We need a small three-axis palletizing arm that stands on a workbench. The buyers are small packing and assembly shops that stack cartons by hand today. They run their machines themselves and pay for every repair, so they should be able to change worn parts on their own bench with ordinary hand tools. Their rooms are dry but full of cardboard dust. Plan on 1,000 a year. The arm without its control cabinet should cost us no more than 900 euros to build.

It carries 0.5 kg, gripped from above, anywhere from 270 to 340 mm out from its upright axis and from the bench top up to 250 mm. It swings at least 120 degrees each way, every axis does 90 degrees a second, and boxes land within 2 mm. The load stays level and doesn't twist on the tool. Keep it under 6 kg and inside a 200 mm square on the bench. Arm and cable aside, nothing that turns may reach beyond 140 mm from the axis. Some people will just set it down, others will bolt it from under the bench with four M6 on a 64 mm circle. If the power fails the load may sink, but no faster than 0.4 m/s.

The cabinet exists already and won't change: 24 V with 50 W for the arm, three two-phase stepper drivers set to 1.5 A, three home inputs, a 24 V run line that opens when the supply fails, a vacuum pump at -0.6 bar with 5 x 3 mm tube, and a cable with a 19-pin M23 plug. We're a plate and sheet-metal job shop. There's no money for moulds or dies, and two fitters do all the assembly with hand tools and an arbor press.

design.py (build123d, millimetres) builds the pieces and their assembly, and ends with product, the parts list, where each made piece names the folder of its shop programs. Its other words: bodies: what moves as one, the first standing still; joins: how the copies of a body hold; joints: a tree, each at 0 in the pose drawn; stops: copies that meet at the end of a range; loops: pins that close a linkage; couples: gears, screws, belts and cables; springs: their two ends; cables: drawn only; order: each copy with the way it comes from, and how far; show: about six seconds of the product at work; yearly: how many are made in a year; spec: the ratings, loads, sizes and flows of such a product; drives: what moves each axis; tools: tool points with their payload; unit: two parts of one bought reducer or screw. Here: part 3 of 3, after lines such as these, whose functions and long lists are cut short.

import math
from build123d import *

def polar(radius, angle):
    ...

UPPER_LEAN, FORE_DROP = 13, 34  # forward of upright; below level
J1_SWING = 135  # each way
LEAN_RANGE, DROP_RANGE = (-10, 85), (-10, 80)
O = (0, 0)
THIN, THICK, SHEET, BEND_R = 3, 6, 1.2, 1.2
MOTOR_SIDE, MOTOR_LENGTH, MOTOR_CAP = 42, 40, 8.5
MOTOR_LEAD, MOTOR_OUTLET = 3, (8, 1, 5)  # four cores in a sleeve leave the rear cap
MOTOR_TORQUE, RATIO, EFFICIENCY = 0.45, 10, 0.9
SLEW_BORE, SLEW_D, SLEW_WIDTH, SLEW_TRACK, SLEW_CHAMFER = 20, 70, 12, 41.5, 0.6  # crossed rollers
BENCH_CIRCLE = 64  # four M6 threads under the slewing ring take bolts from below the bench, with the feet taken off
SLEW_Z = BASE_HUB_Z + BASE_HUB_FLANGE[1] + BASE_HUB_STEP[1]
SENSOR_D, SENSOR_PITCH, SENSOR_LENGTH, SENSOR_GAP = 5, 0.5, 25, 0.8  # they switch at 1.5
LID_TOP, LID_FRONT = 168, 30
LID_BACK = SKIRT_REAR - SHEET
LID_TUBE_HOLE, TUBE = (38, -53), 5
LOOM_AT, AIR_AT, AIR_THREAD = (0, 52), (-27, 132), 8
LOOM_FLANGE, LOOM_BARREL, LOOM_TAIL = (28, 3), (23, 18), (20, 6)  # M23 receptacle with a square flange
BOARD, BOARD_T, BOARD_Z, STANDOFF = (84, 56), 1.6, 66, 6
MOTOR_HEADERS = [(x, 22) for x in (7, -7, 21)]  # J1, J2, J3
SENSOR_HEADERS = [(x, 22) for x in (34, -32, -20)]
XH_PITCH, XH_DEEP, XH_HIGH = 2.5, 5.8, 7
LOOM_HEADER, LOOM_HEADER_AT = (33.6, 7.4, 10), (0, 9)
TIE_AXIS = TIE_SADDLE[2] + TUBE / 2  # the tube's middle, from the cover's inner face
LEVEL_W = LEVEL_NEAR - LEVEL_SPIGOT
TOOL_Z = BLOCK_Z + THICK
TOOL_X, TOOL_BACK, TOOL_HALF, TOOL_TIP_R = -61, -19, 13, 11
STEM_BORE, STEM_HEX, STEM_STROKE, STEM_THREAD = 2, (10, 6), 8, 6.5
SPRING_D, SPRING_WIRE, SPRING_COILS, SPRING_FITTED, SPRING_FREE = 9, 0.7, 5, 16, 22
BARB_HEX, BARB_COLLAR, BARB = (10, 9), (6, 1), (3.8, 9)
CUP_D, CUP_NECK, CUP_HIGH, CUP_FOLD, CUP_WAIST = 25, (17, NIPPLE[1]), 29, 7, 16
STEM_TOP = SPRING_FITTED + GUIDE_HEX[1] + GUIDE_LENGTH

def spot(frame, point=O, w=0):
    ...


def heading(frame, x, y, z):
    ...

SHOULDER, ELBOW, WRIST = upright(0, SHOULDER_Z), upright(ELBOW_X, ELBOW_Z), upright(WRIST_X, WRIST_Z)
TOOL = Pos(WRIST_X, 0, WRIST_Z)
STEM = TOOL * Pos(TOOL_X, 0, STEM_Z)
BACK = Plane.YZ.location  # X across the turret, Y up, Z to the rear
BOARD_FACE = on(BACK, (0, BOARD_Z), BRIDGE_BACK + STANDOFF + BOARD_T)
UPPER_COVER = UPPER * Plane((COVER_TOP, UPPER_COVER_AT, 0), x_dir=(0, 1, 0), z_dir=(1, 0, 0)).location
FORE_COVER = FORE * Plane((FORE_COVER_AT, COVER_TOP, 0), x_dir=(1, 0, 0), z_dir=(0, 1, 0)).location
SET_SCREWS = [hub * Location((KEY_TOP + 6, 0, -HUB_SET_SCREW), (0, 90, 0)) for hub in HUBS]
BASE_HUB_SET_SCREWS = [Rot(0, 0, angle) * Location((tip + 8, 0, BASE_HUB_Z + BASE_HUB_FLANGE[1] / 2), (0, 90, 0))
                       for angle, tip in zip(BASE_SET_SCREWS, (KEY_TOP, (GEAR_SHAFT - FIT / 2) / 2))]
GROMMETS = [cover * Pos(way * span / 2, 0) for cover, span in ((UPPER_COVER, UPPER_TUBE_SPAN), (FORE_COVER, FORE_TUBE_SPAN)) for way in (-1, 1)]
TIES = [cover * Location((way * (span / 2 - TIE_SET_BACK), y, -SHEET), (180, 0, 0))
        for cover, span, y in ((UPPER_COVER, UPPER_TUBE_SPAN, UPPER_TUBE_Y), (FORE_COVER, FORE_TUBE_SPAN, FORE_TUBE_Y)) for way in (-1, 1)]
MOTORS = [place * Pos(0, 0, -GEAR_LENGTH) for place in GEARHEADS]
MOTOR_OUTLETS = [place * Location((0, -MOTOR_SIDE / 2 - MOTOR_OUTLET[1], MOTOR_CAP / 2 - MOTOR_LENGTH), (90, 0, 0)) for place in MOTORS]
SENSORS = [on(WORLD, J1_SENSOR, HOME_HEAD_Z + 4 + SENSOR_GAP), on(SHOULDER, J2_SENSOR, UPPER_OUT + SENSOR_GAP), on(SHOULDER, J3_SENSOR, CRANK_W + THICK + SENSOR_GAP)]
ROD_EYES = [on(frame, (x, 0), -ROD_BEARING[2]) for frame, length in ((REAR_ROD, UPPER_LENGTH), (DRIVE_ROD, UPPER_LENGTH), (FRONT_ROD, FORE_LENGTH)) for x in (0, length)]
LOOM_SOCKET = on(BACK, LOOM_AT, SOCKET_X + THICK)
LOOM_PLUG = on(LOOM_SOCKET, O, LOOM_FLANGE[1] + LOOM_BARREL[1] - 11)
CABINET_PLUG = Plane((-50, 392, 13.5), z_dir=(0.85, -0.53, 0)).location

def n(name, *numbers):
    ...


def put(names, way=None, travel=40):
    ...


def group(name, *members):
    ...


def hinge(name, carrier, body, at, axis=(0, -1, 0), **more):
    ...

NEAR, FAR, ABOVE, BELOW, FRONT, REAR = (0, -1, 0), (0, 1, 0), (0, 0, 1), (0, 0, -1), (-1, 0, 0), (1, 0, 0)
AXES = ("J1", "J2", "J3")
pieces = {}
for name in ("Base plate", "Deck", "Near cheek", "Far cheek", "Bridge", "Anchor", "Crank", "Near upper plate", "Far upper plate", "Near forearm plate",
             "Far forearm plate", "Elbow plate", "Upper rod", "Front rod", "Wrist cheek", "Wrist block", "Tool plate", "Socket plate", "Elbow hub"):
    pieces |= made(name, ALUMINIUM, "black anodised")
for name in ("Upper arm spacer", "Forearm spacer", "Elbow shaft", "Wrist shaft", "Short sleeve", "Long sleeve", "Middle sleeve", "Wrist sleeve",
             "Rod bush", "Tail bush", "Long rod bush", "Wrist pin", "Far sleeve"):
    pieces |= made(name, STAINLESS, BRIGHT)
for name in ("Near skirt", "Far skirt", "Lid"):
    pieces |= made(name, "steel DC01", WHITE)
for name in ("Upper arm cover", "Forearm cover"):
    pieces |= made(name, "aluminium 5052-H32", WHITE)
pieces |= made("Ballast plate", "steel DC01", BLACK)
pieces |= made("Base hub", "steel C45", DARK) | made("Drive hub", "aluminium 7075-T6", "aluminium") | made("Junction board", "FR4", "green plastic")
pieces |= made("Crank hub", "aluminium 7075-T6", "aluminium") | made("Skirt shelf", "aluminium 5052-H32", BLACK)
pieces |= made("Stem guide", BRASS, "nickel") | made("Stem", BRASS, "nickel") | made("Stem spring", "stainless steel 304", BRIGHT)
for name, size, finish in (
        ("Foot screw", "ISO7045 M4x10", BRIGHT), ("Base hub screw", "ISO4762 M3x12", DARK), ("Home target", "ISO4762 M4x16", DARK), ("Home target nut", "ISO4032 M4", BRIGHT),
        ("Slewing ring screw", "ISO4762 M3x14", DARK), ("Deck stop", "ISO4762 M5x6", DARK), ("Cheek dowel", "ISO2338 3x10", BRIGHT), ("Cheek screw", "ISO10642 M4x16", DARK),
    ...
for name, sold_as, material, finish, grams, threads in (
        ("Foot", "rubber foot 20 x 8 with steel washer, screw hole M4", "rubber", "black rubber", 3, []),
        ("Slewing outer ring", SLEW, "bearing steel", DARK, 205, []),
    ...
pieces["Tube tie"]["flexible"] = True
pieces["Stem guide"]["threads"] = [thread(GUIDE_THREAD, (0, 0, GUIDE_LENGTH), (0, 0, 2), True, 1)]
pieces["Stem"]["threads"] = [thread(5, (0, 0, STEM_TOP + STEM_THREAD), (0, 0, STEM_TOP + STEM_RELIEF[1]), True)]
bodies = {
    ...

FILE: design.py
    "forearm": ["Near forearm plate-1", "Far forearm plate-1", *n("Forearm spacer", 1, 2, 3), *n("Spacer screw", *range(5, 11)), "Forearm cover-1", *n("Arm cover screw", 5, 6, 7, 8),
                *n("Pivot outer ring", 1, 2), "Wrist shaft-1", *n("Shaft screw", 3, 4), *n("Pivot inner ring", 5, 6), *n("Short sleeve", 4, 5), "Middle sleeve-1",
                "Tail bush-1", "Rod inner ring-4", "Tail screw-1", "Rod washer-4", "Rod nut-4", *n("Cover grommet", 3, 4), *n("Tie mount", 3, 4), *n("Tube tie", 3, 4)],
    "elbow plate": ["Elbow plate-1", *n("Pivot outer ring", 3, 4), "Rod bush-2", "Long rod bush-1", *n("Rod inner ring", 2, 5), "Rear rod screw-2", "Front rod screw-1",
                    *n("Rod washer", 2, 5), *n("Rod nut", 2, 5), "Elbow hub-1", *n("Elbow hub screw", 1, 2, 3)],
    "rear rod": ["Upper rod-1", *n("Rod outer ring", 1, 2)],
    "drive rod": ["Upper rod-2", *n("Rod outer ring", 3, 4)],
    "front rod": ["Front rod-1", *n("Rod outer ring", 5, 6)],
    "wrist": [*n("Wrist cheek", 1, 2), "Wrist block-1", *n("Wrist screw", 1, 2, 3, 4), *n("Pivot outer ring", 5, 6), "Wrist pin-1", "Wrist sleeve-1", *n("Wrist pin screw", 1, 2),
              *n("Wrist dowel", 1, 2, 3, 4), "Rod inner ring-6", "Tool plate-1", *n("Tool screw", 1, 2), *n("Tool dowel", 1, 2), "Stem guide-1", "Guide nut-1", "Stem spring-1"],
    "cup": ["Stem-1", "Hose barb-1", "Suction cup-1"],
    **{f"{axis} rotor": [f"Motor rotor-{k}", f"Gearhead input-{k}"] for k, axis in enumerate(AXES, 1)},
}

# Set screws, and screws on a moving link that have no lock nut, go in with medium threadlocker; the hose barb with thread sealant.
# The rod nuts are tightened to 1 N m, the M5 shaft screws and the set screws to 2 N m.
# Ball bearings are bonded with retaining compound, those of the wrist and the elbow hub's far one while their shaft is clamped.
joins = [
    *[[f"Rod outer ring-{k}", link, "glue"] for k, link in enumerate(("Upper rod-1", "Upper rod-1", "Upper rod-2", "Upper rod-2", "Front rod-1", "Front rod-1"), 1)],
    *[[f"Pivot outer ring-{k}", plate, "glue"]
      for k, plate in enumerate(("Near forearm plate-1", "Far forearm plate-1", "Elbow hub-1", "Elbow hub-1", "Wrist cheek-1", "Wrist cheek-2"), 1)],
    ["Idler outer ring-1", "Far upper plate-1", "glue"],
    *[[f"Tie mount-{k}", cover, "glue"] for k, cover in enumerate(("Upper arm cover-1", "Upper arm cover-1", "Forearm cover-1", "Forearm cover-1"), 1)],
    *[[f"Tube tie-{k}", f"Tie mount-{k}", "tie"] for k in (1, 2, 3, 4)],
    *[[copy, host, "press"] for host, pressed in (
        ("Base plate-1", ["Base dowel-1", "Stop post-1"]), ("Deck-1", n("Cheek dowel", 1, 2, 3, 4)), ("Bridge-1", n("Bridge dowel", 1, 2) + n("Anchor dowel", 1, 2)),
        ("Wrist block-1", n("Wrist dowel", 1, 2, 3, 4) + n("Tool dowel", 1, 2)), ("Far cheek-1", [*n("Arm stop", 1, 2), "Crank stop-1"]),
        ("Stop post-1", ["Post buffer-1"]), ("Crank stop-1", ["Stop buffer-1"]), ("Rod bush-4", ["Stop buffer-2"]), ("Lid-1", n("Clinch nut", 1, 2, 3, 4))) for copy in pressed],
    *[[copy, sheet, "snap"] for sheet, snapped in (("Upper arm cover-1", n("Cover grommet", 1, 2)), ("Forearm cover-1", n("Cover grommet", 3, 4)), ("Lid-1", ["Lid grommet-1"]))
      for copy in snapped],
    *[[f"{a}-{k}", f"{b}-{k}", "press"] for k in (1, 2, 3) for a, b in (("Motor lead plug", "Motor header"), ("Sensor plug", "Sensor header"))],
    *[[copy, "Junction board-1", "solder"] for copy in (*n("Motor header", 1, 2, 3), *n("Sensor header", 1, 2, 3), "Loom header-1")],
    ["Pigtail plug-1", "Loom header-1", "press"],  # this plug also latches
    ["Suction cup-1", "Stem-1", "snap"],
]


def drive(k, way):
    """A geared stepper comes whole, with its key in the shaft."""
    parts = ("Gearhead flange", "Gearhead housing", "Gearhead input", "Gearhead output", "Key", "Motor case", "Motor rotor")
    return put([*[f"{part}-{k}" for part in parts], *n("Motor screw", *range(4 * k - 3, 4 * k + 1))], way)


def bearing(kind, k, way):
    return put([f"{kind} outer ring-{k}", f"{kind} inner ring-{k}"], way, 15)


def cover_group(name, frame, *numbers):
    """The tube is threaded and tied before its cover goes on."""
    return group(name.lower(), put(f"{name}-1"), put(n("Cover grommet", *numbers), heading(frame, 0, 0, 1)), put(n("Tie mount", *numbers), heading(frame, 0, 0, -1)),
                 *[{"put": [tie], "in_place": "tied"} for tie in n("Tube tie", *numbers)])


def locked(k, way):
    return [put(f"Rod washer-{k}", way), put(f"Rod nut-{k}", way)]


order = [
    group("anchor", put("Anchor-1"), put("Home sensor-3", NEAR), put("Sensor nut-3", FAR), put("Rod bush-1", FAR), put("Rear rod screw-1", NEAR)),
    group("rear rod", put("Upper rod-1"), bearing("Rod", 1, NEAR), bearing("Rod", 2, NEAR), put("@anchor", NEAR), *locked(1, FAR)),
    group("crank", put("Crank-1"), put("Crank hub-1", FAR), put(n("Crank screw", 1, 2, 3, 4), NEAR), put("Rod bush-3", FAR), put("Crank pin screw-1", NEAR)),
    group("drive rod", put("Upper rod-2"), bearing("Rod", 3, NEAR), bearing("Rod", 4, NEAR), put("@crank", NEAR), *locked(3, FAR)),
    group("front rod", put("Front rod-1"), bearing("Rod", 5, NEAR), bearing("Rod", 6, NEAR)),
    group("elbow plate", put("Elbow plate-1"), put("Elbow hub-1", FAR), put(n("Elbow hub screw", 1, 2, 3), FAR), bearing("Pivot", 3, NEAR),
          put(["Rod bush-2", "Long rod bush-1"], FAR), put(["Rear rod screw-2", "Front rod screw-1"], NEAR)),
    group("wrist block", put("Wrist block-1"), put(n("Wrist dowel", 1, 2), NEAR), put(n("Wrist dowel", 3, 4), FAR), put(n("Tool dowel", 1, 2), ABOVE)),
    group("near wrist cheek", put("Wrist cheek-1"), bearing("Pivot", 5, NEAR), put("@wrist block", FAR), put(n("Wrist screw", 1, 2), NEAR),
          put("Wrist pin-1", FAR), put("Wrist pin screw-1", NEAR)),
    group("far wrist cheek", put("Wrist cheek-2"), bearing("Pivot", 6, FAR)),
    group("near forearm plate", put("Near forearm plate-1"), bearing("Pivot", 1, FAR), put([*n("Forearm spacer", 1, 2, 3), "Wrist shaft-1"], FAR),
          put([*n("Spacer screw", 5, 6, 7), "Shaft screw-3"], NEAR)),
    group("far forearm plate", put("Far forearm plate-1"), bearing("Pivot", 2, NEAR), put("Tail bush-1", NEAR), put("Tail screw-1", FAR), put("@drive rod", NEAR), *locked(4, NEAR)),
    group("far upper plate", put("Far upper plate-1"), bearing("Idler", 1, NEAR), put("Rod bush-4", NEAR), put(["Elbow stop screw-1", "Far plate screw-1"], FAR), put("Stop buffer-2", NEAR)),
    # The arm lies on its near plates with both shafts standing up; each piece is lowered on to them in turn, and stays by its weight.
    group("arm", put("Near upper plate-1"), put("Drive hub-1", FAR), put(n("Arm hub screw", 1, 2, 3, 4), NEAR),
          put([*n("Upper arm spacer", 1, 2), "Elbow shaft-1"], FAR), put([*n("Spacer screw", 1, 2), "Shaft screw-1"], NEAR),
          put("Short sleeve-1", FAR, 70), put("@near forearm plate", FAR, 70), put(n("Short sleeve", 3, 4), FAR, 60),
          put("@elbow plate", FAR, 60), put("@near wrist cheek", FAR, 60), put(["Long sleeve-1", "Middle sleeve-1"], FAR, 60),
          put(["Pivot outer ring-4", "Pivot inner ring-4"], FAR), put("Far sleeve-1", FAR),
          put("@front rod", FAR), *locked(5, FAR), put("Wrist sleeve-1", FAR), put("@far wrist cheek", FAR), put([*n("Wrist screw", 3, 4), "Wrist pin screw-2"], FAR),
          put("Short sleeve-5", FAR), put("@rear rod", FAR, 70), *locked(2, FAR),
          put("@far forearm plate", FAR), put([*n("Spacer screw", 8, 9, 10), "Shaft screw-4"], FAR), put("Short sleeve-2", FAR),
          put("@far upper plate", FAR), put([*n("Spacer screw", 3, 4), "Shaft screw-2"], FAR)),
    group("near cheek", put("Near cheek-1"), put("Skirt shelf-1", NEAR), put(n("Shelf screw", 1, 2), NEAR), drive(2, NEAR), put(n("Shoulder gearhead screw", 1, 2, 3, 4), FAR),
          *[{"put": [name], "path": [[0, -18, 0], [40, 0, 0]]} for name in ("Home sensor-2", "Sensor nut-2")]),  # in from behind, past the gearhead's flange
    group("far cheek", put("Far cheek-1"), put([*n("Arm stop", 1, 2), "Crank stop-1"], NEAR), put("Stop buffer-1", NEAR), put("Skirt shelf-2", FAR), put(n("Shelf screw", 3, 4), FAR),
          drive(3, FAR), put(n("Shoulder gearhead screw", 5, 6, 7, 8), NEAR)),
    group("bridge", put("Bridge-1"), put(n("Bridge dowel", 1, 2), FRONT)),
    group("slewing ring", put(["Slewing outer ring-1", "Slewing inner ring-1"]), put("Base hub-1", BELOW), put(n("Base hub screw", *range(1, 7)), BELOW)),
    # Each cheek is pinned to the deck before a screw holds it. The hubs are pushed against the shafts' collars and locked last.
    # The keyway of the base hub is open from below, where it is turned to meet the key.
    group("turret", put("Deck-1"), put(n("Cheek dowel", 1, 3), ABOVE), drive(1, ABOVE), put(n("Base gearhead screw", 1, 2, 3, 4), BELOW),
          put("@near cheek", ABOVE, 100), put(n("Cheek screw", 1, 3), BELOW), put("@bridge", REAR), put(n("Bridge screw", 1, 2), REAR),
          put("@arm", FAR, 160), put(n("Anchor dowel", 1, 2), REAR), put(n("Anchor screw", 1, 2), REAR),
          put("@far cheek", FAR, 80), put(n("Cheek dowel", 2, 4), BELOW), put(n("Cheek screw", 2, 4), BELOW), put(n("Bridge screw", 3, 4), REAR),
          *[put(f"Set screw-{k}", heading(place, 0, 0, 1), 15) for k, place in enumerate(SET_SCREWS, 1)],
          put("Home sensor-1", ABOVE), put("Sensor nut-1", ABOVE), put("@slewing ring", BELOW), put([*n("Slewing ring screw", *range(1, 7)), *n("Deck stop", 1, 2)], BELOW),
          *[put(f"Base set screw-{k}", heading(place, 0, 0, 1), 25) for k, place in enumerate(BASE_HUB_SET_SCREWS, 1)]),
    group("home target", put("Home target-1"), put("Home target nut-1", BELOW)),
    group("board", put("Junction board-1"), put([*n("Motor header", 1, 2, 3), *n("Sensor header", 1, 2, 3), "Loom header-1"], REAR)),
    group("socket", put("Socket plate-1"), put("Loom socket-1", REAR), put(n("Loom socket screw", 1, 2, 3, 4), REAR)),
    group("lid", put("Lid-1"), put(n("Clinch nut", 1, 2, 3, 4), FRONT), put("Air bulkhead-1", REAR), put("Air bulkhead nut-1", FRONT), put("Lid grommet-1", ABOVE)),
    group("tool", put("Tool plate-1"), put("Stem guide-1", BELOW), put("Guide nut-1", ABOVE), put("Stem spring-1", BELOW), put("Stem-1", BELOW),
          put("Hose barb-1", ABOVE), put("Suction cup-1", BELOW)),
    cover_group("Upper arm cover", UPPER_COVER, 1, 2), cover_group("Forearm cover", FORE_COVER, 3, 4),
    # The base plate lies over an opening in the bench; the turret stands in its pocket and on its dowel while the three screws go in.
    put("Base plate-1"), put("Stop post-1", BELOW), put("Base dowel-1", ABOVE), put("Post buffer-1", ABOVE),
    put(n("Foot", 1, 2, 3, 4), BELOW), put(n("Foot screw", 1, 2, 3, 4), BELOW), put("@home target", ABOVE),
    put("Ballast plate-1", ABOVE), put(n("Ballast screw", 1, 2, 3, 4), ABOVE),

    put("@turret", ABOVE, 60), put(n("Base plate screw", 1, 2, 3), BELOW),
    put(n("Standoff", 1, 2, 3, 4), REAR), put("@board", REAR), put(n("Board screw", 1, 2, 3, 4), REAR), put([*n("Motor lead plug", 1, 2, 3), *n("Sensor plug", 1, 2, 3)], REAR),
    put("@socket", REAR), put(n("Socket plate screw", 1, 2, 3), REAR), put("Pigtail plug-1", REAR),
    put("@lid", REAR, 80), put(n("Lid screw", 1, 2), REAR),
    *[{"put": [name], "path": [[0, 0, -1.2], [0, way * 110, 0]]} for name, way in (("Near skirt-1", -1), ("Far skirt-1", 1))],
    put(n("Skirt screw", 1, 2, 3, 4), FRONT), put(n("Skirt screw", 5, 6, 7, 8), REAR),
    put("@tool", ABOVE), put(n("Tool screw", 1, 2), ABOVE),
    put("@upper arm cover", heading(UPPER_COVER, 0, 0, 1)), put("@forearm cover", heading(FORE_COVER, 0, 0, 1)),
    put(n("Arm cover screw", 1, 2, 5, 6), NEAR), put(n("Arm cover screw", 3, 4, 7, 8), FAR), put("Loom plug-1", REAR), put("Loom plug-2", ABOVE),
]


def via(body, frame, point, way):
    return [body, list((frame * Pos(*point)).position), heading(frame, *way)]


def lead(d, start, middle, header_at):
    """From a motor's outlet or a sensor's tail, through the turret, to its plug on the junction board."""
    return {"d": d, "finish": "black rubber", "through": [via("turret", start, (0, 0, 0), ABOVE), *[["turret", list(p), list(way)] for p, way in middle],
                                                          via("turret", BOARD_FACE, (*header_at, XH_HIGH + 2.5), BELOW)]}


SHOULDER_LEAD = [((27, 104, 118), (0.2, -1, -0.1)), ((31, 68, 123), (0.3, -1, 0)), ((47, 48, 118), (0.8, -0.5, -0.4))]
MOTOR_LEADS = [
    [((36, 25, 115), (1, 0, 0)), ((68, 13, 102), (0.1, -0.4, -0.9))],
    [*[((x, -y, z), (u, -v, w)) for (x, y, z), (u, v, w) in SHOULDER_LEAD], ((73, -19, 100), (0, 0.8, -0.6))],
    [*SHOULDER_LEAD, ((68, 30, 101), (0, -0.6, -0.8))],
]
SENSOR_LEADS = [
    [((15, 46, 67), (1, 0.2, 0.3)), ((48, 53, 80), (1, 0, 0.3)), ((66, 44, 87), (0, -1, 0.1))],
    [((37, -64, 132), (1, 0, -0.4)), ((56, -56, 108), (0.4, 0.4, -0.8)), ((65, -41, 91), (0, 0.9, -0.4))],
    [((36, -32, 126), (0.7, -0.3, -0.6)), ((52, -27, 110), (0.7, 0.4, -0.6)), ((63, -22, 97), (0, 0.2, -1))],
]

# The loom lies in an open bow on the bench behind the turret, 7 diameters in radius: 0.9 m in all, of which J1 takes up 0.8 m
LOOM_D, BOW_AT, BOW_R = 16, Vector(320, 210), 112
LOOM_BOW = [["base", list(BOW_AT + Vector(*polar(BOW_R, angle), LOOM_D / 2)), [*polar(1, angle + 90), 0]] for angle in (-45, 10, 65, 115)]


def pigtail(way):
    """Half of the receptacle's cores, in a loop to one side: 90 mm, enough to crimp them and to plug them in."""
    header_y, header_z = LOOM_HEADER_AT[0], BOARD_Z + LOOM_HEADER_AT[1]
    return {"d": 4, "finish": "grey plastic", "through": [
        via("turret", BOARD_FACE, (header_y + 8 * way, LOOM_HEADER_AT[1], LOOM_HEADER[2] + 2.5), ABOVE), ["turret", [70, 21 * way, header_z + 2], [0, way, 0.1]],
        ["turret", [68, 36 * way, 63], [-0.1, 0, -1]], ["turret", [66, 18 * way, LOOM_AT[1] - 2], [0, -way, 0.1]], via("turret", LOOM_SOCKET, (4 * way, 0, -LOOM_TAIL[1]), ABOVE)]}


# Supply rails, all from the control cabinet (110 or 220 V AC, 24 V 4.5 A supply) through the 19-pin loom:
#   motor rail  24 V; three chopper drivers set to 1.5 A a phase, with no cut-back at rest; it stays in the cabinet
#   run line    24 V 55 mA, through the supply's power-good contact, with no capacitor behind it; it enables the drivers and feeds the coils of the relays K1 and K2
#   sensor rail 24 V 60 mA; 0.2 A resettable fuse and reverse-polarity diode on the junction board
# Loom (0.5 mm2 cores) -> M23 socket (8 A) -> pigtail -> board header J1 (5 A); motor tracks 1 mm, relay contacts 2 A, leads 0.25 mm2, plugs 3 A:
#   J1 motor: driver 1, pins 5-8, header J2, motor lead 1                J1 home sensor: PLC input X0, pin 13, header J5, sensor lead 1
#   J2 motor: driver 2, pins 1-4, relay K1, header J3, motor lead 2      J2 home sensor: PLC input X1, pin 14, header J6, sensor lead 2
#   J3 motor: driver 3, pins 9-12, relay K2, header J4, motor lead 3     J3 home sensor: PLC input X2, pin 15, header J7, sensor lead 3
#   pin 16: sensor rail, pin 17: 0 V, pin 18: run line, pin 19: screen, bonded to the socket's shell and earthed in the cabinet.
#   The arm has no holding brakes, encoders or fan.
#   The red stop button cuts the drives' step pulses: one contact has the PLC ramp the axes to rest in 0.25 s, the other opens the drivers' pulse inputs 0.3 s after the press.
#   Holding current (4 N m against 2.3 at most) and vacuum stay on, so the arm stands and keeps its load.
#   The red rocker cuts the drives' power, as a mains failure does. The run line opens at 21.6 V, while the drivers still hold, and the board itself trips the coils at 17 V.
#   Within 0.02 s K1 and K2 close each winding of J2 and J3 (2.3 ohm, 4.4 mH) through 470 uF, which cancels its reactance, and 10 ohm beside it, which damps at low speed:
#   0.5 N m at 40 degrees a second, 1.3 at 60, 2.4 at 90, 1.4 at 150. The arm is then not held. Inside the rated radius it sinks to the bench or its stops
#   at an estimated 0.2 m/s empty and 0.3 m/s loaded, and should be caught from a full-speed descent, both to be tested; it is parked on the bench before it is switched off.
#   The vacuum valve and its reservoir are not drawn: without them the load drops when the pump stops.
#   J2 and J3 home together at one rate, which keeps the elbow's angle; when one has found its sensor, the other only moves that angle away from its stops.
# Vacuum: the cabinet's pump and release valve -> tube in the loom -> bulkhead -> tube along both links -> hollow stem -> cup.
# At -0.6 bar the cup holds 17 N. The tube sits in a grommet wherever it passes a sheet, and is tied inside each grommet of the links, so that each joint keeps its loop.
# With bends of 15 radius, clear of rod eyes and covers, the folded elbow takes 250 of its loop's 280 mm and the raised wrist 160 of 175; the spare length leans aside.
cables = [
    *[lead(MOTOR_LEAD, place, way, at) for place, way, at in zip(MOTOR_OUTLETS, MOTOR_LEADS, MOTOR_HEADERS)],
    *[lead(2.5, place * Pos(0, 0, SENSOR_LENGTH), way, at) for place, way, at in zip(SENSORS, SENSOR_LEADS, SENSOR_HEADERS)],
    *[pigtail(way) for way in (-1, 1)],
    {"d": LOOM_D, "finish": "black rubber", "through": [
        via("turret", LOOM_PLUG, (0, 0, 58), ABOVE), ["base", [240, 28, 36], [0.85, 0.5, -0.25]], *LOOM_BOW,
        ["base", [150, 298, 9], [-0.94, 0.33, 0]], via("base", CABINET_PLUG, (0, 0, 58), BELOW)]},
    {"d": TUBE, "finish": "#f4f2ee plastic", "through": [
        via("cup", STEM, (0, 0, STEM_TOP + BARB_HEX[1] + BARB[1]), ABOVE), ["wrist", [-316, -15, 282], [0, -0.1, 1]], ["forearm", [-286, -11, 309], [1, 0.3, 0.1]],
        via("forearm", GROMMETS[2], (0, 0, -SHEET / 2), (0.75, 0, -0.66)), *[via("forearm", tie, (0, 0, TIE_AXIS), REAR) for tie in TIES[2:]],
        via("forearm", GROMMETS[3], (0, 0, -SHEET / 2), (0.75, 0, 0.66)),
        ["elbow plate", [-38, 14, 410], [1, 0.2, 0.2]], ["upper arm", [52, 20, 362], [0.1, -0.3, -0.9]],
        via("upper arm", GROMMETS[1], (0, 0, -SHEET / 2), (-0.75, 0, -0.66)), *[via("upper arm", tie, (0, 0, TIE_AXIS), FRONT) for tie in TIES[1::-1]],
        via("upper arm", GROMMETS[0], (0, 0, -SHEET / 2), (-0.75, 0, 0.66)), ["turret", [87, -15, 190], [0.3, -1, 0]], ["turret", [59, -50, 194], [-0.9, -0.2, -0.1]],
        ["turret", [*LID_TUBE_HOLE, LID_TOP - SHEET / 2], list(BELOW)], ["turret", [46, -42, 139], [0.4, 0.7, -0.6]], via("turret", BACK, (*AIR_AT, LID_BACK - 8 - BARB[1]), ABOVE)]},
    {"d": TUBE, "finish": "#f4f2ee plastic", "through": [via("turret", BACK, (*AIR_AT, LID_BACK + 3 + BARB[1]), ABOVE), via("turret", LOOM_PLUG, (-2, 5, 75), (0.2, -0.7, 0.7))]},
]

product = {
    "name": "Three-axis desktop palletizing arm",
    "yearly": 1000,
    "pieces": pieces,
    "bodies": bodies,
    "joins": joins,
    "joints": [
        hinge("J1", "base", "turret", [0, 0, SLEW_Z + SLEW_WIDTH / 2], ABOVE, range=[-J1_SWING, J1_SWING]),
        # Each range holds while lean minus drop stays between -70 and 60 degrees: the controller keeps that limit, and the elbow's buffer stands 2 to 3 degrees past each end.
        hinge("J2", "turret", "upper arm", spot(SHOULDER), range=[angle - UPPER_LEAN for angle in LEAN_RANGE]),
        hinge("J3", "turret", "crank", spot(SHOULDER), range=[angle - FORE_DROP for angle in DROP_RANGE]),
        hinge("elbow", "upper arm", "forearm", spot(ELBOW)),
        hinge("elbow level", "upper arm", "elbow plate", spot(ELBOW, O, LEVEL_W + THICK / 2)),
        hinge("wrist level", "forearm", "wrist", spot(WRIST)),
        hinge("drive rod pivot", "crank", "drive rod", spot(ROD_EYES[2])),
        hinge("rear rod pivot", "turret", "rear rod", spot(ROD_EYES[0])),
        hinge("front rod pivot", "elbow plate", "front rod", spot(ROD_EYES[4])),
        {"name": "cup travel", "type": "slide", "on": "wrist", "moves": "cup", "at": spot(TOOL, (TOOL_X, 0), TOOL_Z), "axis": list(ABOVE), "range": [0, STEM_STROKE]},
        *[hinge(f"{axis} motor", "turret", f"{axis} rotor", spot(place, O, -MOTOR_LENGTH / 2), way) for axis, place, way in zip(AXES, MOTORS, (ABOVE, NEAR, NEAR))],
    ],
    "loops": [{"between": list(pair), "at": spot(ROD_EYES[k]), "axis": list(NEAR)}
              for pair, k in ((("rear rod", "elbow plate"), 1), (("drive rod", "forearm"), 3), (("front rod", "wrist"), 5))],
    "couples": [{"follows": f"{axis} motor", "drive": axis, "ratio": ratio, "between": [f"Gearhead input-{k}", f"Gearhead output-{k}"], "unit": True}
                for k, (axis, ratio) in enumerate(zip(AXES, (-RATIO, RATIO, RATIO)), 1)],
    "stops": [{"joint": "cup travel", "at": 0, "between": ["Hose barb-1", "Stem guide-1"]}, {"joint": "cup travel", "at": STEM_STROKE, "between": ["Stem-1", "Stem guide-1"]}],
    "springs": [{"copy": "Stem spring-1", "from": ["cup", spot(STEM)], "to": ["wrist", spot(STEM, O, SPRING_FITTED)]}],
    # Rated: three quarters of the holding torque, through the gearhead.
    "drives": [{"joint": axis, "by": [f"Motor case-{k}", f"Motor rotor-{k}"], "rated": round(0.75 * MOTOR_TORQUE * RATIO * EFFICIENCY, 1),
                "peak": round(MOTOR_TORQUE * RATIO * EFFICIENCY, 1), "speed": 90, "brake": False} for k, axis in enumerate(AXES, 1)],
    # The controller keeps the working cup at least 270 mm out. The payload is rated out to a radius of 340 mm. Standing free, the controller keeps that radius and ramps of 0.25 s; for more, the base plate is bolted down.
    "tools": [{"on": "Suction cup-1", "at": spot(STEM, O, -STEM_HEX[1] - CUP_HIGH), "payload_kg": 0.5}],
    "cables": cables,
    "order": order,
    "show": [
        {"move": {"J1": -35, "J2": 32, "J3": 24}, "seconds": 1.2}, {"move": {"cup travel": 5}, "seconds": 0.3}, {"move": {"cup travel": 0}, "seconds": 0.2},
        {"move": {"J2": 0, "J3": -24}, "seconds": 1}, {"move": {"J1": 50}, "seconds": 1.1}, {"move": {"J2": 30, "J3": 18}, "seconds": 1},
        {"move": {"cup travel": 5}, "seconds": 0.3}, {"move": {"cup travel": 0}, "seconds": 0.2}, {"move": {"J1": 0, "J2": 0, "J3": 0}, "seconds": 1.1}],
    "spec": {"grams": 5700, "volts": 24, "watts": 50,
             "mates": [["Base plate-1", f"PCD {BENCH_CIRCLE}"]],
             "flows": [{"of": "air", "bar": 0.6, "in": spot(STEM, O, 2 - STEM_HEX[1] - CUP_HIGH), "out": spot(STEM, O, STEM_TOP + BARB_HEX[1] + BARB[1] - 1), "bore": 2}]},
}
